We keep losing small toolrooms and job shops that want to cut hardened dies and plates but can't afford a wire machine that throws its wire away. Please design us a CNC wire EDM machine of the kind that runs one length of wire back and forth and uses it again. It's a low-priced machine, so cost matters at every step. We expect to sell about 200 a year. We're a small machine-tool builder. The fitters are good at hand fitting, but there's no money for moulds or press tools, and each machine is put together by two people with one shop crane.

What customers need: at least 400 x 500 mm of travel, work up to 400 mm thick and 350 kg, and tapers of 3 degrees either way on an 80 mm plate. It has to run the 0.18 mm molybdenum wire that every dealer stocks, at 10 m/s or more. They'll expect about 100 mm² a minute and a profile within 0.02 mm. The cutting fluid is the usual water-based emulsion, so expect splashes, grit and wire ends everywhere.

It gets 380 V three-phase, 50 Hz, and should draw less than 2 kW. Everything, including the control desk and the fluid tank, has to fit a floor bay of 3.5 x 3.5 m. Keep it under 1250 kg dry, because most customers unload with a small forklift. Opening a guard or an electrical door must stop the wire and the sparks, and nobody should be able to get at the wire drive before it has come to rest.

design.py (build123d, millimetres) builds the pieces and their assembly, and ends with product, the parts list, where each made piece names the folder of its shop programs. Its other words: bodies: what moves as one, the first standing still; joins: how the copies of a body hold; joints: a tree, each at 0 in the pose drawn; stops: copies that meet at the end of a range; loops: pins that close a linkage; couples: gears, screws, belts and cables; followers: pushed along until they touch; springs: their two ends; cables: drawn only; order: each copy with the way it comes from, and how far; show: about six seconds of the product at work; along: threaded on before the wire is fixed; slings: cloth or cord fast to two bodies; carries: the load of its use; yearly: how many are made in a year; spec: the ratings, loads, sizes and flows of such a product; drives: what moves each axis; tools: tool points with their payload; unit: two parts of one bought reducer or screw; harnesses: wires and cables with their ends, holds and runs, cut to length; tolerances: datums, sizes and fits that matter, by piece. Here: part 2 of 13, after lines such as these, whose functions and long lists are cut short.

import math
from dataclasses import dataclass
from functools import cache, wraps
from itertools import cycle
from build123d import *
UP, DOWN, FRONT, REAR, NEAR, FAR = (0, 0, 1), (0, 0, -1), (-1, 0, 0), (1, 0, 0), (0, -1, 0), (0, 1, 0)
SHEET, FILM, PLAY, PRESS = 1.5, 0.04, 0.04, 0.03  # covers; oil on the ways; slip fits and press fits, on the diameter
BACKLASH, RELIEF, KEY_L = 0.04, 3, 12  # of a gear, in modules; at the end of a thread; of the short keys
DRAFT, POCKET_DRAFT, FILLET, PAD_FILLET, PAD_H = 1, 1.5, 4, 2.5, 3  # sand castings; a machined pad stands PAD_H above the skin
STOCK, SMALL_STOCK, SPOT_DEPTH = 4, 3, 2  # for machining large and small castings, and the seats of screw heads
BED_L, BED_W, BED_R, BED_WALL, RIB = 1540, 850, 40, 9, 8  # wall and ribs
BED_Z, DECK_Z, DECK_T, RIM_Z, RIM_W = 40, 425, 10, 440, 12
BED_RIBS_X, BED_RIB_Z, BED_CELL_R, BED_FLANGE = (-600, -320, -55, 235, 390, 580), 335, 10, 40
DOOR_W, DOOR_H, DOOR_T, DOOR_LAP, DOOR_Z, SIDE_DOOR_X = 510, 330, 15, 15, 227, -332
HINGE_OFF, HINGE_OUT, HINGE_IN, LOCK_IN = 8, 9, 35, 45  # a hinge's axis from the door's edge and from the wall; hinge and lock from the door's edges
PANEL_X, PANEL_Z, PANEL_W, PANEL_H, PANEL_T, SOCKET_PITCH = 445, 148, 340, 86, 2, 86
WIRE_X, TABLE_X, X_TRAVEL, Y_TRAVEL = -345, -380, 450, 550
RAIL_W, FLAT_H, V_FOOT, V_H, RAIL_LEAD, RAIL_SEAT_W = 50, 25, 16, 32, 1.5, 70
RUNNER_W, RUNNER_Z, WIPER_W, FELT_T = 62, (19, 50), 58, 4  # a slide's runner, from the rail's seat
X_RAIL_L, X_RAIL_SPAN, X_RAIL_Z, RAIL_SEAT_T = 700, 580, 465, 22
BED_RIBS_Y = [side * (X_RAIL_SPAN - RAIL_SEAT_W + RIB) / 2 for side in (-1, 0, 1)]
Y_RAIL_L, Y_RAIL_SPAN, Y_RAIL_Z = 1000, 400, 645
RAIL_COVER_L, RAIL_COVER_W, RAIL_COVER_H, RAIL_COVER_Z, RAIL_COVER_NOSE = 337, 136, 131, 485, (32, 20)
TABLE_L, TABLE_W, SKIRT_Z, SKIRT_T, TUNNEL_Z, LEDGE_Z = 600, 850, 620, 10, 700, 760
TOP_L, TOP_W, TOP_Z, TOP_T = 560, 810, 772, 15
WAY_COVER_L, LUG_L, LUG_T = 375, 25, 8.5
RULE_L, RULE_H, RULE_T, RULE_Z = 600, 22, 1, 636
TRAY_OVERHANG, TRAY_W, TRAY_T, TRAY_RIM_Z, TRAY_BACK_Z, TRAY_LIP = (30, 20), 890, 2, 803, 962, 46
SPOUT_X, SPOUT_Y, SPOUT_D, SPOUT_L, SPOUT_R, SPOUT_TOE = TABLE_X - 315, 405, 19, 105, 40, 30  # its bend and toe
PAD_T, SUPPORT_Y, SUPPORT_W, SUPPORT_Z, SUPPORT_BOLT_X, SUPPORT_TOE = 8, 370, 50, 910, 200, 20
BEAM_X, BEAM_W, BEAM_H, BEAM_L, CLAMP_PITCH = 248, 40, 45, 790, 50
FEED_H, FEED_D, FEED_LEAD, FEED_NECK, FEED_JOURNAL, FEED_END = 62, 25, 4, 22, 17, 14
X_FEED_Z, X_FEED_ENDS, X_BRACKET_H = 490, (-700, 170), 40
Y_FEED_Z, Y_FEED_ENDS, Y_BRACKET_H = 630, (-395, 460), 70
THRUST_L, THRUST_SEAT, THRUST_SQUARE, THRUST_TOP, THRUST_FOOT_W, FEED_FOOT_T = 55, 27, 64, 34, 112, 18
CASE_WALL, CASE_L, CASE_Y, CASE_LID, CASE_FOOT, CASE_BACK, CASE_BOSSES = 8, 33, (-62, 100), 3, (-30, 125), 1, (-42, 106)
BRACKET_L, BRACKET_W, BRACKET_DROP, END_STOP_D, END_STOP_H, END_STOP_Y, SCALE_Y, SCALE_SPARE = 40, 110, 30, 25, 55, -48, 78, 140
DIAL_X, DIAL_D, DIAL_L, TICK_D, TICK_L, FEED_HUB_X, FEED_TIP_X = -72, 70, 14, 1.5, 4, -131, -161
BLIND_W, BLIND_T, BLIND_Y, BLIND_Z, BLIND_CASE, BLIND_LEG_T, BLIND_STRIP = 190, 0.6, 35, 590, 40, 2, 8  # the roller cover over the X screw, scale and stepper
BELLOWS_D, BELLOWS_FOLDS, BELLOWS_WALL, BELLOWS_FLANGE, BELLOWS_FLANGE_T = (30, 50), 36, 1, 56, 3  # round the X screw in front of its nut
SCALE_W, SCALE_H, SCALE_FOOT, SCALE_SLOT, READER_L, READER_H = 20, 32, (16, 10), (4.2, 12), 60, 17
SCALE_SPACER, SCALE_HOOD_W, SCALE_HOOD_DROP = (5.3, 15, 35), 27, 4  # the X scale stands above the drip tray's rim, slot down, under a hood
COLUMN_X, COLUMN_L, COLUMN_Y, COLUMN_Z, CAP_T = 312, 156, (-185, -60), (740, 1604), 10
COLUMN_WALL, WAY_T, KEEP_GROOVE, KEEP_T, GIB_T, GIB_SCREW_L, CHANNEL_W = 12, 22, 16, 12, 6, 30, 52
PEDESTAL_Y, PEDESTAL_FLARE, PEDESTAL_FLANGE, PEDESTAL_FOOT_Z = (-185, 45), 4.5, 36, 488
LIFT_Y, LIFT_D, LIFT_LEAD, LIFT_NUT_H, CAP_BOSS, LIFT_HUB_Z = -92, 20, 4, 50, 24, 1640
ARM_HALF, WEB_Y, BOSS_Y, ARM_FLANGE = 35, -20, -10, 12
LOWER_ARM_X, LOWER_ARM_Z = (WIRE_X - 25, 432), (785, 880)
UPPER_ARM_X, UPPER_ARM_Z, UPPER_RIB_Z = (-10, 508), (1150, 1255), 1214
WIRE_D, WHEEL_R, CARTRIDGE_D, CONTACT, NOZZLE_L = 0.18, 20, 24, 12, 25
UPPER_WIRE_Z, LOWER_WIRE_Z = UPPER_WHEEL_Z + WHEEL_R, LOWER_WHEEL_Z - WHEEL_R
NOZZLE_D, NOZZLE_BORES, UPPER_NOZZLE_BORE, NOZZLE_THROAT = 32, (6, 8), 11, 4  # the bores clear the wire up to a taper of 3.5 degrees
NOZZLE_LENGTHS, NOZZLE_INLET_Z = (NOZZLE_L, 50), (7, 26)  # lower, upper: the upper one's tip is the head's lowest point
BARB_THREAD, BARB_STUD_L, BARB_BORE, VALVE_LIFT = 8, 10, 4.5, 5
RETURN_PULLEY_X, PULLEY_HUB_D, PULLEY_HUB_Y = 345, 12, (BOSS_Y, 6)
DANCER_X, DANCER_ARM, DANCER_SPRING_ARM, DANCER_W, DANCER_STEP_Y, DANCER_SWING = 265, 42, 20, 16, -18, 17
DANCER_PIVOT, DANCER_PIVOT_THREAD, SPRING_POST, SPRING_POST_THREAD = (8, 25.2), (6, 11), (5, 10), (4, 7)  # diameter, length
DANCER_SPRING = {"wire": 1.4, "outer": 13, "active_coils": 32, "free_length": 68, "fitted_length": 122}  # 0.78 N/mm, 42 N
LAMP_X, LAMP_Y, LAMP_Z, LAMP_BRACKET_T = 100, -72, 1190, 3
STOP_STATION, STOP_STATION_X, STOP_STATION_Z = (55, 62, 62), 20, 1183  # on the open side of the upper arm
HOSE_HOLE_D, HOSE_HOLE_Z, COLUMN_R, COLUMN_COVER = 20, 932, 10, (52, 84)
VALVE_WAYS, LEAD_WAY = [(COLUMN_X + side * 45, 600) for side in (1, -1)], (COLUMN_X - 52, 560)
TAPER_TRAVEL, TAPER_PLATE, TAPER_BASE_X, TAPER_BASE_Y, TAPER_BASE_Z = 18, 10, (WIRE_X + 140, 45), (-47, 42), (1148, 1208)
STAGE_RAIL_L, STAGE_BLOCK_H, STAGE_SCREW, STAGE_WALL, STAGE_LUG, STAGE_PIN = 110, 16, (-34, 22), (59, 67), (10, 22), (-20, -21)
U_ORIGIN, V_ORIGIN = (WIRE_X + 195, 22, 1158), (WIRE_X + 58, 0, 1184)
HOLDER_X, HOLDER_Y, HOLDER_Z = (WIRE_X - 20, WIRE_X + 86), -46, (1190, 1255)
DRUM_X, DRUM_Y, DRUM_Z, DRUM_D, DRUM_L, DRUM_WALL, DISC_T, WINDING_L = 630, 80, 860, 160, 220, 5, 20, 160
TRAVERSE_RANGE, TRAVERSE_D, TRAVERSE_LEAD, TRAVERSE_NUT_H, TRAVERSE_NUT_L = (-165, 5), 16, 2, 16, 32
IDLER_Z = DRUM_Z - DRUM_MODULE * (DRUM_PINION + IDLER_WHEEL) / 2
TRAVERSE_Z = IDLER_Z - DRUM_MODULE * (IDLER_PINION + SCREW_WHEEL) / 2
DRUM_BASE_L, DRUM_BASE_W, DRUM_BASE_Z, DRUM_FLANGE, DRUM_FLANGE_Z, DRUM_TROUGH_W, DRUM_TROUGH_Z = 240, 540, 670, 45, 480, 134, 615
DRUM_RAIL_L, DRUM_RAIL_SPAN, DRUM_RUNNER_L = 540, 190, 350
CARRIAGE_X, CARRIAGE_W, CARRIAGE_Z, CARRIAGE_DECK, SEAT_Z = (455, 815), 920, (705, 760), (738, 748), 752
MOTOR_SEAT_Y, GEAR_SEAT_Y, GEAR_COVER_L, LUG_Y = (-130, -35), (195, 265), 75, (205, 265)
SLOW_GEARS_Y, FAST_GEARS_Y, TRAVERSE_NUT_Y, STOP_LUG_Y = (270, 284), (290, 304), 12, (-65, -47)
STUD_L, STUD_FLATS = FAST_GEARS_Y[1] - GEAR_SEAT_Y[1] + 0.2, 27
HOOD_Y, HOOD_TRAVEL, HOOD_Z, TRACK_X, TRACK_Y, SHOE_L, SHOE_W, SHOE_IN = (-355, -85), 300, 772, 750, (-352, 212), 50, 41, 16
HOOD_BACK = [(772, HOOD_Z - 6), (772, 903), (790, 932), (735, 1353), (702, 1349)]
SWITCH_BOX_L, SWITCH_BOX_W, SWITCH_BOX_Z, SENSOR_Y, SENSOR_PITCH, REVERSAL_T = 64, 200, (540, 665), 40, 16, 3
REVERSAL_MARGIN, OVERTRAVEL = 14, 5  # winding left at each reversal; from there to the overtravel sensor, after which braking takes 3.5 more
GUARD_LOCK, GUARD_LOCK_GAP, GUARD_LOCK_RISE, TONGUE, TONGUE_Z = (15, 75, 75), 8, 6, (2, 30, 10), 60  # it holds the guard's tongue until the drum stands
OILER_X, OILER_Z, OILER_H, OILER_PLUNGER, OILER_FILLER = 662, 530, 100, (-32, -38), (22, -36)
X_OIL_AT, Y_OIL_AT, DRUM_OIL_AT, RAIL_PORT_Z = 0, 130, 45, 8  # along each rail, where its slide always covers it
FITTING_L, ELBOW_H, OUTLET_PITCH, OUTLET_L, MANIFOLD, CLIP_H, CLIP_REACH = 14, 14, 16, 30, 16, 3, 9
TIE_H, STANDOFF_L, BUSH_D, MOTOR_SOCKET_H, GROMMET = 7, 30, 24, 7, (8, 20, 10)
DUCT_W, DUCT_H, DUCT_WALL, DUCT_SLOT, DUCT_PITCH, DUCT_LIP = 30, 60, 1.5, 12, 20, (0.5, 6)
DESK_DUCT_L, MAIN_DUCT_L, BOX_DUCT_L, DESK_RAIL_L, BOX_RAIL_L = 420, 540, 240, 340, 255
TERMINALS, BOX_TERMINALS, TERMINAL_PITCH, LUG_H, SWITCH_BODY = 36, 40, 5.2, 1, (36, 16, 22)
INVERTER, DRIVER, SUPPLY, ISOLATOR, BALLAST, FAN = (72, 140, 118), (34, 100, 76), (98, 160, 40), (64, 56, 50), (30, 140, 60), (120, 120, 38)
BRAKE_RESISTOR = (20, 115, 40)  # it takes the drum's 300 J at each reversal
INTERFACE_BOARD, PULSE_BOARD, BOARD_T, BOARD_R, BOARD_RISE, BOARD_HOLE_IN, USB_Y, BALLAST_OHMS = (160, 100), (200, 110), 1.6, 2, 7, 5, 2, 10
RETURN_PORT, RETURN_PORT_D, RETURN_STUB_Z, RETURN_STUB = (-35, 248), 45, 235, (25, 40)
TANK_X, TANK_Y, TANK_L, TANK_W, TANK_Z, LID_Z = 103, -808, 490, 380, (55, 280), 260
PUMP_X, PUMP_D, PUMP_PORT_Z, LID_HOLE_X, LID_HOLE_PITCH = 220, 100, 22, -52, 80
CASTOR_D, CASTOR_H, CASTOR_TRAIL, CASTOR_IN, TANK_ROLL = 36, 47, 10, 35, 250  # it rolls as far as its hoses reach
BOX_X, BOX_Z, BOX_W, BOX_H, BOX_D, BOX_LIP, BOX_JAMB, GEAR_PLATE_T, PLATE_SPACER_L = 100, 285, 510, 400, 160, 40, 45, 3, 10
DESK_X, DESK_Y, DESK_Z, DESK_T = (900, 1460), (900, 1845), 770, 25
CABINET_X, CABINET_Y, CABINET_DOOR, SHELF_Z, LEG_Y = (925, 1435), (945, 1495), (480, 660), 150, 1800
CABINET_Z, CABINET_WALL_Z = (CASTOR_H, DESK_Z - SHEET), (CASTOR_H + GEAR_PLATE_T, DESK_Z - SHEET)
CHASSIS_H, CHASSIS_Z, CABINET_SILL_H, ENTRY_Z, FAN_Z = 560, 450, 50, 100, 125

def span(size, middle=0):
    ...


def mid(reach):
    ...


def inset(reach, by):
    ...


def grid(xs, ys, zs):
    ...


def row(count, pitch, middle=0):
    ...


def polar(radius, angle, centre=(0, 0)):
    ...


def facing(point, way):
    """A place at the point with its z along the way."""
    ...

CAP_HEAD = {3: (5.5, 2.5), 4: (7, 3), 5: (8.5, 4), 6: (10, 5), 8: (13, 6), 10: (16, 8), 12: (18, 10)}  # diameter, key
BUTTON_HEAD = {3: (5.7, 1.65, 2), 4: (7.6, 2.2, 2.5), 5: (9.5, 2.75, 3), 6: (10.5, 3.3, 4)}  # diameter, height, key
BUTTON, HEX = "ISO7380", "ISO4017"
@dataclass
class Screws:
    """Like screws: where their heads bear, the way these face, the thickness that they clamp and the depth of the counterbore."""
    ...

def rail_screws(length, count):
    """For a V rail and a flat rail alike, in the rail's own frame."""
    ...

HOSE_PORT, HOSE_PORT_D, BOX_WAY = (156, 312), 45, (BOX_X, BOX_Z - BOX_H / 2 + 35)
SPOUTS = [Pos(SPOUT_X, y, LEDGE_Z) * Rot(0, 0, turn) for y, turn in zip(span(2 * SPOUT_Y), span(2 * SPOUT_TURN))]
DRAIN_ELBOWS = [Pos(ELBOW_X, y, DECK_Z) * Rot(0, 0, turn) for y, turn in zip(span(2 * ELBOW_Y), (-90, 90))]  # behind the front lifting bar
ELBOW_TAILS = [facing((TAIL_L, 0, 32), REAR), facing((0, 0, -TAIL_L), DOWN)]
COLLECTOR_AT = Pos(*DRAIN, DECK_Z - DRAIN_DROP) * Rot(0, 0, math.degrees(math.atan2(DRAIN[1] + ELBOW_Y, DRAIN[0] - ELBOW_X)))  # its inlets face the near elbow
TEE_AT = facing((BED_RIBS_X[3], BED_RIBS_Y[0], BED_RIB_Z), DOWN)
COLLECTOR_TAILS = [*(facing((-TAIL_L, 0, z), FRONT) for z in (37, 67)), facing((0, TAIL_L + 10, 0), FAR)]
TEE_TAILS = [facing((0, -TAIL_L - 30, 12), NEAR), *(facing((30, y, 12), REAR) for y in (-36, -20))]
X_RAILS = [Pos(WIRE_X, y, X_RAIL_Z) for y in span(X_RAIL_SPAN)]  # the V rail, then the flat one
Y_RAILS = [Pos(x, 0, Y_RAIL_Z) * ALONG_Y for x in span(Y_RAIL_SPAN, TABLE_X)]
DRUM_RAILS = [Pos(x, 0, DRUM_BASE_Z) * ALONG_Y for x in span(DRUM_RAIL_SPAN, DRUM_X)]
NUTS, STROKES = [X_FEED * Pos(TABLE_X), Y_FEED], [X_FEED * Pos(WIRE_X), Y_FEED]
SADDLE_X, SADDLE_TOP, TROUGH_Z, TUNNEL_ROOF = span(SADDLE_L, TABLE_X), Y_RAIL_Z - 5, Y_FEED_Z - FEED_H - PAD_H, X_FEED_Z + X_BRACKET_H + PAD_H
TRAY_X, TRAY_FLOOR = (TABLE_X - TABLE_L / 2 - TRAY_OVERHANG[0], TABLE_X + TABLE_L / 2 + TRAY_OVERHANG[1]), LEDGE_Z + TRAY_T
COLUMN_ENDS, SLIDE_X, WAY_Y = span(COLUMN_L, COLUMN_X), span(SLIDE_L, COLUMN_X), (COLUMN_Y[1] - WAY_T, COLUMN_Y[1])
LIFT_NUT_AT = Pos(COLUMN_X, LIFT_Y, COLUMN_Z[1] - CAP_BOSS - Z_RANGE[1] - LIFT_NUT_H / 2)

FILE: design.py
NOZZLES = [Pos(WIRE_X, 0, LOWER_ARM_Z[1]), Pos(WIRE_X, 0, HOLDER_Z[0]) * Rot(0, 0, -125) * Rot(180, 0, 0)]
NOZZLE_INLETS = [facing((NOZZLE_BORES[1] / 2 + BARB_STUD_L, 0, z), REAR) for z in NOZZLE_INLET_Z]
BARBS = [at * inlet for at, inlet in zip(NOZZLES, NOZZLE_INLETS)]
STAGES = [Pos(U_ORIGIN), Pos(V_ORIGIN) * Rot(0, 0, 90)]
STAGE_MOTORS = [stage * Pos(STAGE_WALL[1], *STAGE_SCREW) for stage in STAGES]
TAPER_STEPPERS = [at * Rot(turn, 0, 0) for at, turn in zip(STAGE_MOTORS, (0, 90))]
FEED_SOCKET, TAPER_SOCKET, LIMIT_SOCKET = facing((-65, 28.5 + MOTOR_SOCKET_H, 0), FAR), Pos(32, 0, 21 + MOTOR_SOCKET_H), facing((17, 0, 10), REAR)
STAGE_NUT_AT = Pos(STAGE_LUG[1], *STAGE_SCREW)
VALVES = [facing((TAPER_BASE_X[0] + 12, TAPER_BASE_Y[0], 1166), NEAR) * Rot(0, 0, -90),
          Pos(COLUMN_X, PEDESTAL_Y[1] + PEDESTAL_FLARE, PEDESTAL_FOOT_Z + SPOT_DEPTH) * Rot(DRAFT, 0, 0) * facing((0, 0, 190), FAR) * Rot(0, 0, -90)]
VALVE_TAILS, BARB_TIP = [facing((0, y, 12), way) for y, way in ((25, FAR), (-25, NEAR))], Pos(0, 0, 14)
LAMP_AT, STOP_STATION_AT = Pos(LAMP_X, LAMP_Y, LAMP_Z), Pos(STOP_STATION_X, ARM_HALF, STOP_STATION_Z)
STATION_BUTTON = facing((0, STOP_STATION[1] / 2, 0), FRONT)
RETURN_PULLEY, DANCER_PULLEY = (RETURN_PULLEY_X, UPPER_WIRE_Z + WHEEL_R), (DANCER_X, UPPER_WIRE_Z + 3 * WHEEL_R)
PULLEYS, DANCER_AT = [Pos(x, 0, z) for x, z in (RETURN_PULLEY, DANCER_PULLEY)], Pos(DANCER_X, 0, DANCER_PULLEY[1] + DANCER_ARM)
DANCER_EYE, HOOK_IN = polar(DANCER_SPRING_ARM, 45), (DANCER_SPRING["wire"] + SPRING_POST[0]) / 2
DANCER_SPRING_AT = DANCER_AT * Pos(DANCER_EYE[0], mid((-ARM_HALF, DANCER_STEP_Y)), DANCER_EYE[1]) * Rot(0, 135, 0) * Pos(0, 0, -HOOK_IN)
SPRING_ANCHOR = (DANCER_SPRING_AT * Pos(0, 0, DANCER_SPRING["fitted_length"] - HOOK_IN)).position
SPRING_POSTS = [DANCER_AT * facing((DANCER_EYE[0], DANCER_STEP_Y, DANCER_EYE[1]), NEAR), facing((SPRING_ANCHOR.X, -ARM_HALF, SPRING_ANCHOR.Z), FAR)]
DANCER_PIVOT_AT = DANCER_AT * facing((0, -ARM_HALF, 0), FAR)

DRUM_BASE_AT, CARRIAGE_AT = Pos(DRUM_X, 0, RIM_Z), Pos(DRUM_X, DRUM_Y, SEAT_Z)
DRUM_AXIS, IDLER_AXIS, TRAVERSE_AXIS = (Pos(DRUM_X, 0, z) for z in (DRUM_Z, IDLER_Z, TRAVERSE_Z))
DRUM_ENDS, DISCS_Y = span(DRUM_L, DRUM_Y), span(DRUM_L - DISC_T, DRUM_Y)
DISC_PINS = [facing((x, 0, 0), way) for x, way in zip(span(DRUM_D), (FRONT, REAR))]
MOTOR_AT, GEAR_SEAT_AT = DRUM_AXIS * Pos(0, MOTOR_SEAT_Y[0]), DRUM_AXIS * Pos(0, GEAR_SEAT_Y[1])
DRUM_KEYS, TRAVERSE_KEY_Y = [(25, 16, DISCS_Y), (14, KEY_L, (MOTOR_SEAT_Y[0] + 58, mid(FAST_GEARS_Y) - 0.5))], LUG_Y[1] + 9
DRUM_JOURNALS = [(MOTOR_SEAT_Y[0] + 71, MOTOR_SEAT_Y[1] - 3), (GEAR_SEAT_Y[1] - 20, FAST_GEARS_Y[0] - 0.5)]  # shaft seats 6204
COUPLING_AT = MOTOR_AT * Pos(0, 38)
DRUM_BEARINGS = [facing((DRUM_X, y, DRUM_Z), FAR) for y in (MOTOR_SEAT_Y[1] - 17, GEAR_SEAT_Y[1] - 20)]
TRAVERSE_BEARINGS = [facing((DRUM_X, y, TRAVERSE_Z), FAR) for y in (LUG_Y[0], LUG_Y[1] - 8)]
TRAVERSE_NUT_AT, GEAR_PAN_AT = TRAVERSE_AXIS * Pos(0, TRAVERSE_NUT_Y), Pos(DRUM_X, FAST_GEARS_Y[1] + 10, CARRIAGE_DECK[0])
HOOD_AT, TRACK_AT = Pos(TRACK_X, mid(HOOD_Y), HOOD_Z), Pos(TRACK_X, mid(TRACK_Y), SEAT_Z)
SHOES = [Pos(TRACK_X, y, HOOD_Z) for y in inset(HOOD_Y, SHOE_IN + SHOE_L / 2)]
SHOE_ENDS = [at * Rot(0, 0, turn) for at, turn in zip(SHOES, (180, 0))]
HANDLE_AT = facing((HOOD_BACK[0][0], HOOD_Y[1] - 25, 850), REAR)
SWITCH_BOX_AT = Pos(DRUM_X + DRUM_BASE_L / 2, SENSOR_Y, SWITCH_BOX_Z[1])
SENSORS_X = row(3, SENSOR_PITCH, SWITCH_BOX_L / 2)
REVERSAL_PLATES = [Pos(DRUM_X + (DRUM_BASE_L + SWITCH_BOX_L) / 2, SENSOR_Y + y, CARRIAGE_Z[0]) * Rot(0, 0, turn) for y, turn in ((REVERSAL_MARGIN, 180), (WINDING_L - REVERSAL_MARGIN, 0))]
OILER_AT = Pos(OILER_X, -DRUM_BASE_W / 2, OILER_Z)

# Threads for eye bolts
EYE_BOLT = (12, 24)
SADDLE_EYES = [Pos(TABLE_X + side * 20, side * 200, Y_FEED_Z - FEED_H) for side in (-1, 1)]
TABLE_EYES = [Pos(TABLE_X, y, TOP_Z) for y in span(600)]
COLUMN_EYES = [Pos(x, mid(COLUMN_Y), COLUMN_Z[1]) for x in span(100, COLUMN_X)]
DRUM_BASE_EYES = [Pos(DRUM_X, y, DRUM_TROUGH_Z) for y in span(200)]
CARRIAGE_EYES = [Pos(DRUM_X, y, SEAT_Z) for y in span(580, DRUM_Y)]

# Oil ports, distributors and tube clips. A port's z points outward, an elbow's outlet and a clip's tube lie along x.
OILER_OUTLET = OILER_AT * Pos(-8, -12, OILER_H)
RAIL_PORTS = [rail * facing((x, y, RAIL_PORT_Z), way) for rails, x in ((X_RAILS, X_OIL_AT), (Y_RAILS, Y_OIL_AT), (DRUM_RAILS, DRUM_OIL_AT))
              for rail, y, way in zip(rails, (RAIL_W / 2, -RAIL_W / 2), (FAR, NEAR))]
BRACKET_PORT, TRAVERSE_PORT = facing((-4, -BRACKET_W / 2, 0), NEAR), Pos(0, 0, 20)
ELBOWS = [NUTS[0] * BRACKET_PORT, NUTS[1] * BRACKET_PORT * Rot(0, 0, 180), TRAVERSE_NUT_AT * TRAVERSE_PORT, *(port * Rot(0, 0, turn) for port, turn in zip(RAIL_PORTS[4:], (90, -90)))]
STUD_PORT = facing((0, STUD_L + 6, 0), FAR)
NIPPLES = [LIFT_NUT_AT * facing((0, -ARM_HALF - LIFT_Y, 0), FAR), IDLER_AXIS * Pos(0, GEAR_SEAT_Y[1]) * STUD_PORT]
DRUM_MANIFOLD, BED_MANIFOLD = Pos(DRUM_X + 10, -200, DRUM_TROUGH_Z), Pos(30, -130, DECK_Z + PAD_H) * Rot(0, 0, 90)
SADDLE_MANIFOLD = facing((SADDLE_X[1], -118, 592), REAR) * Rot(0, 0, 180)
MANIFOLDS, SPARE_PORTS = [DRUM_MANIFOLD, BED_MANIFOLD, SADDLE_MANIFOLD], [(0, 4), (1, 2), (1, 4), (2, -1)]
SADDLE_WAYS, DRUM_BASE_WAY, TUBE_WAY_D = [(TABLE_X - 125, -Y_OIL_AT), (TABLE_X + 125, -Y_OIL_AT), (TABLE_X - 115, -60)], (DRUM_X - 30, -135), 14
BED_CLIPS = [Pos(x, y, DECK_Z) * Rot(0, 0, turn) for x, y, turn in ((470, -200, 225), (300, -243, 180), (-80, -175, 180), (-10, 120, 90), (-220, 228, 180), (-130, -222, 180))]
SADDLE_CLIPS = [*(Pos(TABLE_X + x, y, TUNNEL_ROOF) * Rot(0, 180, 0) for x, y in ((215, -175), (0, -142), (0, -112))), Pos(TABLE_X - 115, 0, TROUGH_Z) * Rot(0, 0, 90)]
TUBE_CLIPS = BED_CLIPS + SADDLE_CLIPS

# Cable tie mounts: the piece that carries each, its place with x along the cables, and the bundle's diameter
COLUMN_SEAT_X, SADDLE_CABLE_WAY = COLUMN_ENDS[0] + SPOT_DEPTH, (TABLE_X + 118, -10)
STANDOFF_AT, BUSH_AT = (facing((COLUMN_SEAT_X, y, z), FRONT) for y, z in ((-165, 1330), (-152, 1440)))
GROMMETS = {"hose grommet": ("Column", facing((COLUMN_X, COLUMN_Y[0] + GROMMET[2], HOSE_HOLE_Z), NEAR)),
            **{f"{side} grommet": ("Pedestal", facing((x, PEDESTAL_Y[1] - 8, z), FAR)) for side, (x, z) in zip(("inlet", "outlet"), VALVE_WAYS)}}
TIES = {name: (piece, Plane(at, x_dir=along, z_dir=out).location, d) for name, piece, at, out, along, d in (
    ("socket", "Bed", (BED_RIBS_X[4], BED_RIBS_Y[0], BED_RIB_Z), DOWN, FAR, 22), ("rib", "Bed", (BED_RIBS_X[3], 0, BED_RIB_Z), DOWN, (-1, 2, 0), 21),
    ("x front", "Bed", (WIRE_X - 165, 45, DECK_Z), UP, FRONT, 4), ("x rear", "Bed", (WIRE_X + 165, 45, DECK_Z), UP, FRONT, 4), ("x limits", "Bed", (25, 100, DECK_Z), UP, NEAR, 6),
    ("deck", "Bed", (-100, 195, DECK_Z), UP, FRONT, 13), ("x loop", "Bed", (WIRE_X, 195, DECK_Z), UP, FRONT, 14),
    ("saddle", "Saddle", (TABLE_X, 108, TUNNEL_ROOF), DOWN, REAR, 14), ("tunnel", "Saddle", (TABLE_X + 85, 102, TUNNEL_ROOF), DOWN, (2, -1, 0), 11),
    ("y loop", "Saddle", (TABLE_X + 118, 80, TROUGH_Z), UP, FAR, 8),
    ("trough", "Saddle", (TABLE_X + 106, -100, TROUGH_Z), UP, NEAR, 9), ("y motor", "Saddle", (TABLE_X + 112, -280, TROUGH_Z), UP, NEAR, 9),
    ("y near", "Saddle", (TABLE_X + 45, -190, TROUGH_Z), UP, FAR, 4), ("y far", "Saddle", (TABLE_X + 45, 160, TROUGH_Z), UP, FAR, 4),
    ("table", "Table", (TABLE_X + 85, 80, TUNNEL_Z), DOWN, NEAR, 8),
    ("column", "Standoff", (STANDOFF_AT * Pos(0, 0, STANDOFF_L)).position, FRONT, DOWN, 16),
    ("slide", "Column slide", (SLIDE_X[0], -48, 1270), FRONT, UP, 22), ("arm", "Upper arm", (5, -ARM_HALF, 1242), NEAR, (-4, 0, -3), 22),
    ("work", "Table", (TABLE_X + 135, -238, TUNNEL_Z), DOWN, NEAR, 6),
    ("arm top", "Lower arm", (COLUMN_X - 40, 0, LOWER_ARM_Z[1] - SPOT_DEPTH), UP, FRONT, 8),
    ("arm root", "Lower arm", (190, WEB_Y - 4, 850), FAR, FRONT, 3), ("arm middle", "Lower arm", (20, WEB_Y - 4, 850), FAR, FRONT, 3), ("arm tip", "Lower arm", (WIRE_X + 170, WEB_Y - 4, 850), FAR, FRONT, 3),
    *((name, "Bed", (BED_RIBS_X[i], BED_RIBS_Y[j], BED_RIB_Z), DOWN, along, d) for name, i, j, along, d in (
        ("box", 3, 2, (-1, 1, 0), 15), ("drum way", 5, 1, FRONT, 13), ("feed", 5, 0, FAR, 8), ("power", 4, 1, FAR, 17), ("far", 4, 2, (-1, 1, 0), 17))))}

# Clips keep the lower nozzle's hose under the column slide and flat enough for the collar to pass
HOSE_CLIP_D, HOSE_CLIP_H, HOSE_CLIP_SEAT_D, HOSE_CLIP_Z = 8, 5, 30, LOWER_ARM_Z[1] + 5
HOSE_CLIPS = {name: (piece, Plane(at, x_dir=along, z_dir=out).location, HOSE_CLIP_D) for name, piece, at, out, along in (
    ("back clip", "Column", (COLUMN_SEAT_X, STANDOFF_AT.position.Y, HOSE_CLIP_Z), FRONT, FAR), ("way clip", "Column", (COLUMN_ENDS[0], mid(WAY_Y), HOSE_CLIP_Z), FRONT, FAR),
    *((name, "Lower arm", (x, 0, LOWER_ARM_Z[1] - SPOT_DEPTH), UP, REAR) for name, x in zip(("tip clip", "root clip"), span(200))))}
BOX_BUSH_AT = facing((BOX_WAY[0], BED_W / 2 + SHEET, BOX_WAY[1]), FAR)


def ties_on(piece, holds=TIES):
    return [at for carrier, at, _ in holds.values() if carrier == piece]


TANK_AT, LID_AT, PUMP_AT = Pos(TANK_X, TANK_Y, TANK_Z[0]), Pos(TANK_X, TANK_Y, LID_Z), Pos(PUMP_X, TANK_Y, LID_Z + SHEET)
RISER, RISER_L, PUMP_TERMINALS = (0, 68), 70, Rot(0, 0, -45) * Pos(0, 0, 78)
PUMP_GLAND, RETURN_STUB_AT = PUMP_TERMINALS * facing((59, 0, -42), DOWN), facing((RETURN_PORT[0], TANK_Y + TANK_W / 2, RETURN_STUB_Z), FAR)
TANK_LEDGES = [LID_AT * Pos(x) * Rot(0, 0, turn) for x, turn in zip(span(TANK_L - 2 * SHEET), (0, 180))]
TANK_HANDLE_AT = facing((TANK_X - TANK_L / 2, TANK_Y, 235), FRONT) * Rot(0, 0, 90)
CASTORS = [Pos(p) for p in (*grid(span(TANK_L - 2 * CASTOR_IN, TANK_X), span(TANK_W - 2 * CASTOR_IN, TANK_Y), CASTOR_H),
                            *grid(inset(CABINET_X, CASTOR_IN), inset(CABINET_Y, CASTOR_IN), CASTOR_H))]
BOX_AT, GEAR_PLATE_AT = Pos(BOX_X, BED_W / 2, BOX_Z), Pos(BOX_X, BED_W / 2 + SHEET + PLATE_SPACER_L + GEAR_PLATE_T, BOX_Z) * Rot(-90, 0, 0) * Rot(0, 0, 180)
CABINET_AT, DESK_AT = Pos(mid(CABINET_X), mid(CABINET_Y), CABINET_Z[0]), Pos(mid(DESK_X), mid(DESK_Y), DESK_Z)
BOX_SILLS = [BOX_AT * Pos(0, BOX_D, z) for z in span(BOX_H - BOX_LIP - SHEET)]
CABINET_SIDES = [Pos(CABINET_X[0], y, mid(CABINET_WALL_Z)) * Rot(turn, 0, 0) for y, turn in zip(CABINET_Y, (0, 180))]
CABINET_SILLS = [Pos(CABINET_X[0], mid(CABINET_Y), z) for z in (CABINET_WALL_Z[0], CABINET_WALL_Z[1] - CABINET_SILL_H)]
LEG_AT, SHELF_AT = Pos(mid(CABINET_X), LEG_Y, 0), Pos(mid(CABINET_X), mid((CABINET_Y[1], LEG_Y)), SHELF_Z)
COMPUTER_AT, MONITOR_AT, KEYBOARD_AT, MOUSE_AT = SHELF_AT * Pos(-30, 10), DESK_AT * Pos(0, -60), DESK_AT * Pos(-190, 0), DESK_AT * Pos(-190, -350)

CLIPPED_HOSES = ("Pump", "Drain", "Return")  # these come off, to flush the drains and to roll the tank away; the others are crimped
# Hoses by kind: bore, outside, and their tails, each as (copy, tip)
HOSES = {"Pump": (13, 17, [("Pump riser-1", PUMP_AT * Pos(*RISER, PUMP_PORT_Z + RISER_L)), ("Coolant tee-1", TEE_AT * TEE_TAILS[0])]),
         "Nozzle": (6, 8, [tail for k in (0, 1) for tail in (("Coolant tee-1", TEE_AT * TEE_TAILS[k + 1]), *((f"Flow valve-{k + 1}", VALVES[k] * tip) for tip in VALVE_TAILS),
                                                             (f"Hose barb-{2 - k}", BARBS[1 - k] * BARB_TIP))]),
         "Drain": (SPOUT_D, 24, [tail for k in (0, 1) for tail in ((f"Drain spout-{k + 1}", SPOUTS[k] * facing((SPOUT_R + SPOUT_TOE, 0, -SPOUT_L), REAR) * Rot(0, 0, 90)),
                                                              (f"Drain elbow-{k + 1}", DRAIN_ELBOWS[k] * ELBOW_TAILS[0]))]),
         "Return": (RETURN_STUB[0], 31, [("Drain collector-1", COLLECTOR_AT * COLLECTOR_TAILS[2]), ("Return stub-1", RETURN_STUB_AT * Pos(0, 0, RETURN_STUB[1]))])}

# On the electric box's plate
DIN_RAIL_AT, TERMINAL_RAIL_AT, INVERTER_AT, TRANSFORMER_AT = (GEAR_PLATE_AT * Pos(at) for at in ((-72.5, 56), (-72.5, -82), (145, 58), (145, -88)))
BREAKER_AT, DRUM_CONTACTOR_AT, PUMP_BREAKER_AT, RELAY_AT = (DIN_RAIL_AT * Pos(x) for x in (-88, -37, 9.5, 95))
BOX_STRIP_AT = TERMINAL_RAIL_AT * Pos(7)
BRAKE_RESISTOR_AT = INVERTER_AT * Pos((INVERTER[0] + BRAKE_RESISTOR[0]) / 2 + 3, -5)
BOX_DUCTS, UPRIGHT_DUCT_AT = [GEAR_PLATE_AT * Pos(-65, y) for y in (137, -24)], GEAR_PLATE_AT * Pos(70, 32) * Rot(0, 0, 90)

# In the cabinet
CHASSIS_AT = facing((CABINET_X[1] - 140, mid(CABINET_Y), CHASSIS_Z), FRONT) * Rot(0, 0, 180)
DESK_DUCTS, MAIN_DUCT_AT = [CHASSIS_AT * Pos(-15, y) for y in (108, -92, -255)], CHASSIS_AT * Pos(210, -5) * Rot(0, 0, 90)
DRIVERS, SUPPLY_AT = [CHASSIS_AT * Pos(x, 200) for x in row(4, 50, -130)], CHASSIS_AT * Pos(70, 200) * Rot(0, 0, 90)
INTERFACE_AT, PULSE_AT = (CHASSIS_AT * Pos(x, 8, BOARD_RISE) for x in (-115, 85))
DESK_RAIL_AT, RECTIFIER_AT = CHASSIS_AT * Pos(-55, -173), CHASSIS_AT * Pos(150, -160)
MAIN_BREAKER_AT, DESK_STRIP_AT = DESK_RAIL_AT * Pos(-120), DESK_RAIL_AT * Pos(62)
CONTACTORS = [DIN_RAIL_AT * Pos(56), DESK_RAIL_AT * Pos(-58)]
STRIPS = [("Box terminal strip-1", BOX_STRIP_AT, BOX_TERMINALS), ("Terminal strip-1", DESK_STRIP_AT, TERMINALS)]
PULSE_TRANSFORMER_AT = CABINET_AT * Pos(-60, -140, GEAR_PLATE_T)
BALLASTS = [CABINET_AT * Pos(-60, y, GEAR_PLATE_T) * Rot(0, 0, 90) for y in row(4, 45, 70)]
FAN_AT = facing((CABINET_X[1] - SHEET, mid(CABINET_Y) + 70, FAN_Z), FRONT)
TRUNK_ENTRY, FEED_ENTRY, MAINS_ENTRY = (facing((CABINET_X[1], mid(CABINET_Y) + y, ENTRY_Z), REAR) for y in (-210, -160, 200))
ISOLATOR_AT = facing((CABINET_X[0] + 110, CABINET_Y[1], 620), FAR)
DESK_BUSHES = [facing((CHASSIS_AT.position.X - x, CABINET_Y[1], CHASSIS_Z + z), FAR) for x, z in ((DUCT_H / 2, 108), (20, 10))]  # for the computer's cords and its USB cable

# A door's frame lies on the wall, at the middle of the hinged edge, with x across the door and -y outward: (frame, width, height).
DOORS = {"side door": (Pos(SIDE_DOOR_X - DOOR_W / 2, -BED_W / 2, DOOR_Z), DOOR_W, DOOR_H),
         "rear door": (Pos(BED_L / 2, DOOR_W / 2, DOOR_Z) * Rot(0, 0, 90) * Rot(0, 180, 0), DOOR_W, DOOR_H),
         "box door": (Pos(BOX_X + BOX_W / 2 - 35, BED_W / 2 + BOX_D, BOX_Z) * Rot(0, 0, 180), BOX_W - 65, BOX_H - 50),
         "cabinet door": (Pos(CABINET_X[0], CABINET_Y[0] + 35, 400) * Rot(0, 0, -90) * Rot(0, 180, 0), *CABINET_DOOR)}
DOOR_AT = [frame for frame, _, _ in DOORS.values()]
HINGES = [frame * Pos(-HINGE_OFF, -HINGE_OUT, z) for frame, _, height in DOORS.values() for z in span(height - 2 * HINGE_IN)]
LOCKS = [frame * Pos(width - LOCK_IN, -DOOR_T, 0) for frame, width, _ in DOORS.values()]
METER_PLACE, STOP_PLACE, SWITCH_PLACES = (300, -190), (60, -190), [(x, -190) for x in row(5, 32, 180)]  # on the cabinet's door
STOP_BUTTONS = [SWITCH_BOX_AT * facing((SWITCH_BOX_L / 2, SWITCH_BOX_W / 2, -45), FAR), DOOR_AT[3] * facing((STOP_PLACE[0], -DOOR_T, STOP_PLACE[1]), NEAR)]

# Interlocks, earth studs, glands and stick-on tie mounts
PLUNGER_IN, PLUNGER_OUT, PLUNGER_COLLAR = 8, DOOR_T - SHEET, (9, 2)
PLUNGER_RANGE = (-2, 4)  # from where the shut door holds it: 2 of overtravel are left, and it springs out 4; the contact breaks halfway out
GUARD_BRACKET_AT, TONGUE_AT = Pos(TRACK_X, HOOD_Y[1] + HOOD_TRAVEL + GUARD_LOCK_GAP, SEAT_Z), Pos(TRACK_X, HOOD_Y[1], SEAT_Z + TONGUE_Z)
INTERLOCKS = [facing((BOX_X, BED_W / 2 + BOX_D, BOX_Z - 146), FAR),
              facing((CABINET_X[0], CABINET_Y[1] - 85, CABINET_Z[1] - CABINET_SILL_H - 4), FRONT)]
EARTH_STUDS = [(GEAR_PLATE_AT * Pos(70, -135), GEAR_PLATE_T), (BOX_AT * Pos(150, 110, SHEET - BOX_H / 2), SHEET), (DOOR_AT[2] * facing((45, SHEET - DOOR_T, -50), FAR), SHEET),
               (CHASSIS_AT * Pos(160, -212), GEAR_PLATE_T), (DOOR_AT[3] * facing((60, SHEET - DOOR_T, -100), FAR), SHEET)]  # the seat of the lug, and the sheet's thickness
TABLE_GLAND, GUARD_GLAND = Pos(TABLE_X + 135, -SUPPORT_Y, TOP_Z), SWITCH_BOX_AT * facing((SWITCH_BOX_L / 2, SWITCH_BOX_W / 2, -100), FAR)
DECK_GROMMET, DECK_GROMMET_AT = (5, 11, CARRIAGE_DECK[1] - CARRIAGE_DECK[0]), Pos(TRACK_X + 15, 410, CARRIAGE_DECK[0])
STICK_ON_TIES = {name: (piece, Plane(at, x_dir=along, z_dir=out).location, d) for name, piece, at, out, along, d in (
    ("mains low", "Isolator side", (CABINET_X[0] + 260, CABINET_Y[1] - SHEET, 140), NEAR, FRONT, 9), ("mains high", "Isolator side", (CABINET_X[0] + 110, CABINET_Y[1] - SHEET, 440), NEAR, UP, 9),
    ("side", "Isolator side", (CABINET_X[0] + 230, CABINET_Y[1] - SHEET, 690), NEAR, REAR, 9), ("side low", "Isolator side", (CABINET_X[0] + 285, CABINET_Y[1] - SHEET, 500), NEAR, UP, 9),
    ("wall", "Cabinet side", (CABINET_X[0] + 210, CABINET_Y[0] + SHEET, 200), FAR, FRONT, 9), ("jamb", "Cabinet side", (CABINET_X[0] + 80, CABINET_Y[0] + SHEET, 240), FAR, (-1, 0, 2), 11),
    ("door", "Cabinet door", (CABINET_X[0] - PLUNGER_OUT, CABINET_Y[0] + 70, 460), REAR, UP, 11), ("controls", "Cabinet door", (CABINET_X[0] - PLUNGER_OUT, CABINET_Y[0] + 295, 540), REAR, FAR, 4))}

X_RAIL_SCREWS, Y_RAIL_SCREWS, DRUM_RAIL_SCREWS = rail_screws(X_RAIL_L, 6), rail_screws(Y_RAIL_L, 6), rail_screws(DRUM_RAIL_L, 4)
PANEL_SCREWS = Screws("Flange screw", 4, 10, PANEL_T, NEAR, grid(span(PANEL_W - 20), -PANEL_T, span(PANEL_H - 20)), kind=BUTTON)
HINGE_SCREWS = Screws("Hinge screw", 5, 12, 3, NEAR, grid(-16, HINGE_OUT - 3, span(30)), kind=BUTTON)
HINGE_NUTS = [hinge * seat * Pos(0, 0, -HINGE_SCREWS.grip - SHEET) * Rot(180, 0, 0) for hinge in HINGES[4:6] for seat in HINGE_SCREWS.seats]  # behind the electric box's jamb
END_STOP_SCREWS = Screws("End stop screw", 10, 60, END_STOP_H - 10, UP, [(0, 0, END_STOP_H - 10)], sunk=10)
THRUST_SCREWS = Screws("Housing screw", 8, 30, FEED_FOOT_T, UP, grid(span(30, -THRUST_L / 2), span(90), FEED_FOOT_T - FEED_H))
THRUST_CAP_SCREWS = Screws("Bearing cap screw", 5, 16, 8, FRONT, [(-THRUST_L - 8, *polar(26, a)) for a in (45, 135, 225, 315)])
CASE_SCREWS = Screws("Housing screw", 8, 30, FEED_FOOT_T, UP, grid(-17, (-49, 113), FEED_FOOT_T - FEED_H))

CASE_LID_SCREWS = Screws("Flange screw", 4, 10, CASE_LID, REAR, grid(CASE_L + CASE_LID, inset(CASE_Y, 9), span(2 * FEED_H - 18)), kind=BUTTON)
STEPPER_SCREWS = Screws("Motor mount screw", 4, 12, 5, FRONT, grid(-5, span(47.14), span(47.14)))  # NEMA 23
BALL_NUT_SCREWS = Screws("Ball nut screw", 6, 20, 10, REAR, [(BRACKET_L / 2 + 10, *polar(25.5, a)) for a in (-45, 0, 45, 135, 180, 225)])
FEED_WHEEL_SCREWS = Screws("Feed gear screw", 6, 12, 2, REAR, [(24, 0, 0)], locked=True)
FEED_HANDWHEEL_SCREWS = Screws("Feed handwheel screw", 6, 12, 2, FRONT, [(FEED_TIP_X - 2, 0, 0)], kind=BUTTON, locked=True)
X_BRACKET_SCREWS = Screws("X bracket screw", 8, 40, 26, UP, grid(span(20), span(84), X_BRACKET_H + 26), sunk=9)
Y_BRACKET_SCREWS = Screws("Y bracket screw", 8, 80, 64, UP, grid(span(20), span(84), Y_BRACKET_H + 64), sunk=8)
X_SCALE_SCREWS, Y_SCALE_SCREWS = (Screws(f"{axis} scale screw", 5, grip + 10, grip, UP, grid(span(travel + SCALE_SPARE - SCALE_FOOT[0]), SCALE_Y, grip - FEED_H))
                                  for axis, travel, grip in (("X", X_TRAVEL, SCALE_FOOT[1] + SCALE_SPACER[2]), ("Y", Y_TRAVEL, SCALE_FOOT[1])))
X_READER_SCREWS, Y_READER_SCREWS = (Screws("Scale head screw", 4, 20, 12, FAR, grid(span(24), BRACKET_W / 2 + 12, z)) for z in (13, 0))
BELLOWS_SCREWS = Screws("Flange screw", 4, 10, BELLOWS_FLANGE_T, REAR, grid(BELLOWS_FLANGE_T, span(BELLOWS_FLANGE - 10), BELLOWS_FLANGE / 2 - 5), kind=BUTTON)
LIMIT_SCREWS = Screws("Fixing screw", 4, 10, 4, UP, grid(0, span(32), 4))
INDEX_SCREWS = Screws("Small cover screw", 4, 8, SHEET, UP, grid(span(20), 0, SHEET), kind=BUTTON)
WIPER_SCREWS = Screws("Wiper screw", 4, 12, FELT_T + SHEET, REAR, grid(FELT_T + SHEET, span(40), RUNNER_Z[1] - 9), kind=BUTTON)
MANIFOLD_SCREWS = Screws("Oil distributor screw", 4, 20, MANIFOLD - 3, UP, grid(span(5 * OUTLET_PITCH), 0, MANIFOLD - 3), sunk=3)
CLIP_SCREWS = Screws("Clip screw", 4, 8, 2, UP, [(0, CLIP_REACH, 2)], kind=BUTTON)
HOSE_CLIP_SCREWS = Screws("Clip screw", 4, 8, 2, UP, [(0, CLIP_REACH, 2)], kind=BUTTON)
TIE_SCREWS = Screws("Clip screw", 4, 8, 2, UP, [(0, 0, 2)], kind=BUTTON)
RAIL_COVER_SCREWS = Screws("Cover screw", 5, 10, SHEET, FAR, grid(LUG_L / 2, span(RAIL_COVER_W), (45, 105)), kind=BUTTON, opposed=True)
WAY_COVER_SCREWS = Screws("Cover screw", 5, 10, SHEET, FAR, grid(LUG_L / 2, span(TABLE_L), (25, 110)), kind=BUTTON, opposed=True)
RULE_SCREWS = Screws("Rule screw", 3, 6, RULE_T, FRONT, grid(-RULE_T, span(RULE_L - 16), 3), kind=BUTTON)
POINTER_SCREWS = Screws("Small cover screw", 4, 8, SHEET, FRONT, grid(-SHEET, span(12), 0), kind=BUTTON)
TRAY_SCREWS = Screws("Cover screw", 5, 10, TRAY_T, UP, grid(span(mid((TOP_L, TABLE_L)), TABLE_X), row(4, 250), TRAY_FLOOR), kind=BUTTON)
CURTAIN_GUIDE_SCREWS = Screws("Small cover screw", 4, 8, TRAY_T + SHEET, REAR, grid(TRAY_X[1], span(770), 932), kind=BUTTON)
SUPPORT_SCREWS = Screws("Work support screw", 10, 50, PAD_T + SUPPORT_TOE + 5, UP, [(0, 0, PAD_T + SUPPORT_TOE + 5)])
BEAM_SCREWS = Screws("Work support screw", 10, 50, BEAM_H - 11, UP, grid(0, span(2 * SUPPORT_Y), BEAM_H - 11), sunk=11)

PEDESTAL_SCREWS = Screws("Pedestal screw", 12, 70, PEDESTAL_FOOT_Z - RIM_Z, UP, grid(span(110, COLUMN_X), inset(PEDESTAL_Y, -20), PEDESTAL_FOOT_Z))
COLUMN_SCREWS = Screws("Column screw", 12, 45, 25, DOWN, grid(span(90, COLUMN_X), (-152, -80), COLUMN_Z[0] - 25))
CAP_SCREWS = Screws("Column cap screw", 6, 16, CAP_T - 6, UP, grid(span(100, COLUMN_X), inset(COLUMN_Y, 14), COLUMN_Z[1] + CAP_T - 6), sunk=6)
COLUMN_COVER_SCREWS = Screws("Cover screw", 5, 10, SHEET, NEAR, grid(COLUMN_ENDS[1] - 30, COLUMN_Y[0] - SHEET, (COLUMN_Z[0] + 50, COLUMN_Z[1] - 28)), kind=BUTTON)
KEEP_SCREWS = Screws("Keep plate screw", 8, 25, KEEP_T, NEAR, grid(10, -KEEP_T, row(3, 100)))
LIFT_NUT_SCREWS = Screws("Lift nut screw", 6, 30, 18, FAR, grid(span(26), COLUMN_Y[1] - LIFT_Y + FILM + 18, span(30)), sunk=7)
LIFT_WHEEL_SCREWS = Screws("Shaft end screw", 5, 12, 2, UP, [(0, 0, LIFT_HUB_Z - COLUMN_Z[1] + 28)], locked=True)
LOWER_ARM_SCREWS = Screws("Arm screw", 10, 30, 14, FAR, grid(span(86, COLUMN_X), COLUMN_Y[1] + 14, (772, 930)), sunk=11, room=2)  # counterbores 18, DIN 974-1
UPPER_ARM_SCREWS = Screws("Arm screw", 10, 30, 15, FAR, grid(span(130, COLUMN_X), WEB_Y, (1176, 1201)))
LAMP_BRACKET_SCREWS = Screws("Bracket screw", 6, 12, LAMP_BRACKET_T, NEAR, grid(span(70), -ARM_HALF - LAMP_Y - LAMP_BRACKET_T, -22), kind=BUTTON)
LAMP_SCREWS = Screws("Lamp screw", 5, 10, LAMP_BRACKET_T, DOWN, grid(span(50), 0, -LAMP_BRACKET_T))
TAPER_BASE_SCREWS = Screws("Taper base screw", 6, 16, 6, NEAR, grid((6, 32), -ARM_HALF - 6, (1173, 1196)), sunk=6)
TAPER_COVER_SCREWS = Screws("Small cover screw", 4, 8, SHEET, NEAR, grid((-165, -75), TAPER_BASE_Y[0] - SHEET, TAPER_BASE_Z[1] - 7), kind=BUTTON)
STAGE_RAIL_SCREWS = Screws("Taper stage screw", 3, 12, 5.5, UP, grid(row(3, 40), 0, 5.5), sunk=4.5)  # miniature rail 15
STAGE_BLOCK_SCREWS = Screws("Taper block screw", 3, 10, 6.5, UP, grid(span(25), span(25), STAGE_BLOCK_H + 6.5), sunk=3.5)
STAGE_WALL_SCREWS = Screws("Motor mount screw", 4, 12, 5.5, DOWN, grid(mid(STAGE_WALL), span(18, STAGE_SCREW[0]), -5.5), sunk=4.5)
STAGE_MOTOR_SCREWS = Screws("Taper stage screw", 3, 12, 8, FRONT, grid(-8, span(31), span(31)))  # NEMA 17
STAGE_NUT_SCREWS = Screws("Taper nut screw", 3, 16, 12, FRONT, grid(STAGE_LUG[0], STAGE_SCREW[0], span(16, STAGE_SCREW[1])))

DRUM_BASE_SCREWS = Screws("Drum base bolt", 12, 60, DRUM_FLANGE_Z - RIM_Z, UP, grid((DRUM_X - 55, DRUM_X + 100), span(DRUM_BASE_W + DRUM_FLANGE), DRUM_FLANGE_Z), kind=HEX)
MOTOR_SEAT_SCREWS, GEAR_SEAT_SCREWS = (Screws("Housing screw", 8, 30, SEAT_Z - CARRIAGE_DECK[0], DOWN, grid(span(100, DRUM_X), inset(reach, 11), CARRIAGE_DECK[0]))
                                       for reach in (MOTOR_SEAT_Y, GEAR_SEAT_Y))
MOTOR_SCREWS = Screws("Drum motor bolt", 8, 25, 10, NEAR, [(x, -10, z) for x, z in (polar(65, a) for a in (45, 135, 225, 315))], kind=HEX)  # IEC 71 B5
DRUM_CAP_SCREWS = Screws("Bearing cap screw", 5, 16, 5, FAR, [(x, 5, z) for x, z in (polar(31, a) for a in (90, 210, 330))])
DRUM_PINION_SCREWS = Screws("Shaft end screw", 5, 12, 2, FAR, [(0, FAST_GEARS_Y[1] + 2, 0)], locked=True)
SCREW_WHEEL_SCREWS = Screws("Traverse gear screw", 5, 10, 2, FAR, [(0, SLOW_GEARS_Y[1] + 2, 0)], kind=BUTTON, locked=True)
TRAVERSE_NUT_SCREWS = Screws("Traverse nut screw", 8, 70, 58, DOWN, grid(span(50), 0, -TRAVERSE_NUT_H - 58), sunk=15)
GEAR_COVER_SCREWS = Screws("Gear cover screw", 6, 80, GEAR_COVER_L - 7, FAR, [(x, GEAR_SEAT_Y[1] + GEAR_COVER_L - 7, z) for x, z in ((511, 775), (511, 945), (714, 890))], sunk=7)
GEAR_PAN_SCREWS = Screws("Gear pan screw", 5, 8, SHEET, DOWN, grid(span(90), 13, -SHEET), kind=BUTTON, locked=True)
ANCHOR_SCREWS = Screws("Wire anchor screw", 4, 5, 0, UP, grid(0, span(WINDING_L + 14), DRUM_D / 2), kind=BUTTON)
TRACK_SCREWS = Screws("Guard track screw", 5, 12, 4, UP, grid(0, row(4, 170), 4), sunk=6)
TRACK_STOP_SCREWS = Screws("Guard stop screw", 6, 8, 0, UP, grid(0, span(HOOD_Y[1] - HOOD_Y[0] - 2 * SHOE_IN + HOOD_TRAVEL + BUTTON_HEAD[6][0]), 10), kind=BUTTON, locked=True)
SHOE_SCREWS = Screws("Guard screw", 4, 10, SHEET, REAR, grid(SHOE_W / 2 + SHEET, span(30), 0), kind=BUTTON, locked=True)
CHEEK_SCREWS = Screws("Guard cheek screw", 4, 12, SHEET, FAR, grid(span(24), SHOE_L / 2 + SHOE_IN, 0.5), kind=BUTTON, locked=True)
TONGUE_SCREWS = Screws("Guard tongue screw", 4, 6, SHEET, NEAR, grid(span(20), -SHEET, 0), kind=BUTTON, locked=True)
HANDLE_SCREWS = Screws("Guard screw", 4, 10, SHEET, DOWN, grid(0, span(88), -SHEET), kind=BUTTON, locked=True)
SWITCH_BOX_SCREWS = Screws("Switch box screw", 5, 10, SHEET, REAR, grid(SHEET, span(SWITCH_BOX_W + 22), (-110, -15)), kind=BUTTON, locked=True)
REVERSAL_SCREWS = Screws("Reversal plate screw", 6, 12, REVERSAL_T, DOWN, [(0, 70, -REVERSAL_T)])
OILER_SCREWS = Screws("Bracket screw", 6, 12, 3, NEAR, grid(span(100), -3, 112), kind=BUTTON)

PUMP_SCREWS = Screws("Pump screw", 6, 16, 8 + SHEET, UP, [(*polar(60, a), 8) for a in (30, 150, 270)], locked=True)
BOX_SCREWS = Screws("Electric box screw", 6, 25, SHEET + PLATE_SPACER_L + GEAR_PLATE_T, UP, [*grid(span(390), -145, 0), *grid((-195, 97), 105, 0)])  # all enter the bed below its deck
DIN_RAIL_SCREWS, DESK_RAIL_SCREWS = (Screws("Duct screw", 4, 6, 1, UP, grid(span(length - 15), 0, 1), kind=BUTTON) for length in (BOX_RAIL_L, DESK_RAIL_L))
BOX_DUCT_SCREWS, DESK_DUCT_SCREWS, MAIN_DUCT_SCREWS = (Screws("Duct screw", 4, 6, DUCT_WALL, UP, grid(span(length - 80), 0, DUCT_WALL), kind=BUTTON)
                                                       for length in (BOX_DUCT_L, DESK_DUCT_L, MAIN_DUCT_L))
INVERTER_SCREWS = Screws("Switchgear screw", 4, 8, 3, UP, grid(0, span(152), 3))
BRAKE_RESISTOR_SCREWS = Screws("Switchgear screw", 4, 8, 3, UP, grid(0, span(BRAKE_RESISTOR[1] + 12), 3))
TRANSFORMER_SCREWS = Screws("Switchgear screw", 4, 8, 3, UP, grid(span(64), span(76), 3))
DRIVER_SCREWS = Screws("Switchgear screw", 4, 8, 3, UP, grid(0, span(112), 3))
SUPPLY_SCREWS = Screws("Switchgear screw", 4, 8, 3, UP, grid(0, span(172), 3))
PULSE_TRANSFORMER_SCREWS = Screws("Pulse transformer screw", 5, 8, 3, UP, grid(span(120), span(142), 3))
BALLAST_SCREWS = Screws("Switchgear screw", 4, 8, 3, UP, grid(0, span(BALLAST[1] + 12), 3))
RECTIFIER_SCREWS = Screws("Rectifier screw", 5, 16, 11, UP, [(0, 0, 11)])
FAN_SCREWS = Screws("Flange screw", 4, 10, SHEET, DOWN, grid(span(105), span(105), -SHEET), kind=BUTTON)  # fan 120
ISOLATOR_SCREWS = Screws("Isolator screw", 4, 16, 6 + SHEET, UP, grid(span(48), 0, 6), kind=BUTTON)
INTERFACE_BOARD_SCREWS, PULSE_BOARD_SCREWS = (
    Screws("Board screw", 3, 6, BOARD_T, UP, grid((*span(length - 2 * BOARD_HOLE_IN), middle), span(width - 2 * BOARD_HOLE_IN), BOARD_T), kind=BUTTON)
    for (length, width), middle in ((INTERFACE_BOARD, 0), (PULSE_BOARD, -26)))
BOARD_POSTS = [at * seat * Pos(0, 0, -BOARD_T - BOARD_RISE - GEAR_PLATE_T) for at, screws in ((INTERFACE_AT, INTERFACE_BOARD_SCREWS), (PULSE_AT, PULSE_BOARD_SCREWS)) for seat in screws.seats]
GUARD_BRACKET_SCREWS = Screws("Interlock bracket screw", 4, 8, SHEET, UP, grid(-3, inset((0, GUARD_LOCK[1]), 10), SHEET), kind=BUTTON, locked=True)
GUARD_LOCK_SCREWS = Screws("Guard screw", 4, 10, SHEET, REAR, grid(GUARD_LOCK[0] / 2 + SHEET, inset((0, GUARD_LOCK[1]), 12), 40), kind=BUTTON, locked=True)
STOP_STATION_SCREWS = Screws("Flange screw", 4, 10, 3, FAR, grid(inset((0, STOP_STATION[0]), 10), 3, UPPER_RIB_Z + 7 - STOP_STATION_AT.position.Z), kind=BUTTON)
PULLEY_SCREWS = [Screws(f"{name} pulley screw", 5, length, PULLEY_HUB_Y[1] - seat, FAR, [(0, PULLEY_HUB_Y[1], 0)], locked=True) for name, length, seat in (("Return", 50, -ARM_HALF), ("Dancer", 30, BOSS_Y))]
DANCER_STOP_SCREWS = Screws("Dancer stop screw", 5, 10, 0, FAR, [tuple((Rot(0, -side * DANCER_SWING, 0) * Pos(side * (DANCER_W + CAP_HEAD[5][0]) / 2, -ARM_HALF, -28)).position) for side in (1, -1)])
BLIND_SCREWS = Screws("Wiper screw", 4, 12, CASE_LID + BLIND_LEG_T, REAR, [(x + BLIND_LEG_T, y, z) for x, y, z in CASE_LID_SCREWS.places], kind=BUTTON)
BLIND_STRIP_SCREWS = Screws("Small cover screw", 4, 8, 2, REAR, grid(2, span(BLIND_W - 40), 9), kind=BUTTON)
TEE_SCREWS = Screws("Fixing screw", 4, 10, 4, UP, [(0, 0, 4)])
EARTH_SCREWS = Screws("Earth screw", 5, 8, LUG_H, NEAR, [(BOX_X + 200, BED_W / 2 - BED_WALL - LUG_H, 240)])
WORK_LEAD_SCREWS = Screws("Work lead screw", 6, 12, LUG_H, UP, [(172, 0, SUPPORT_Z - TOP_Z - PAD_T + LUG_H)])
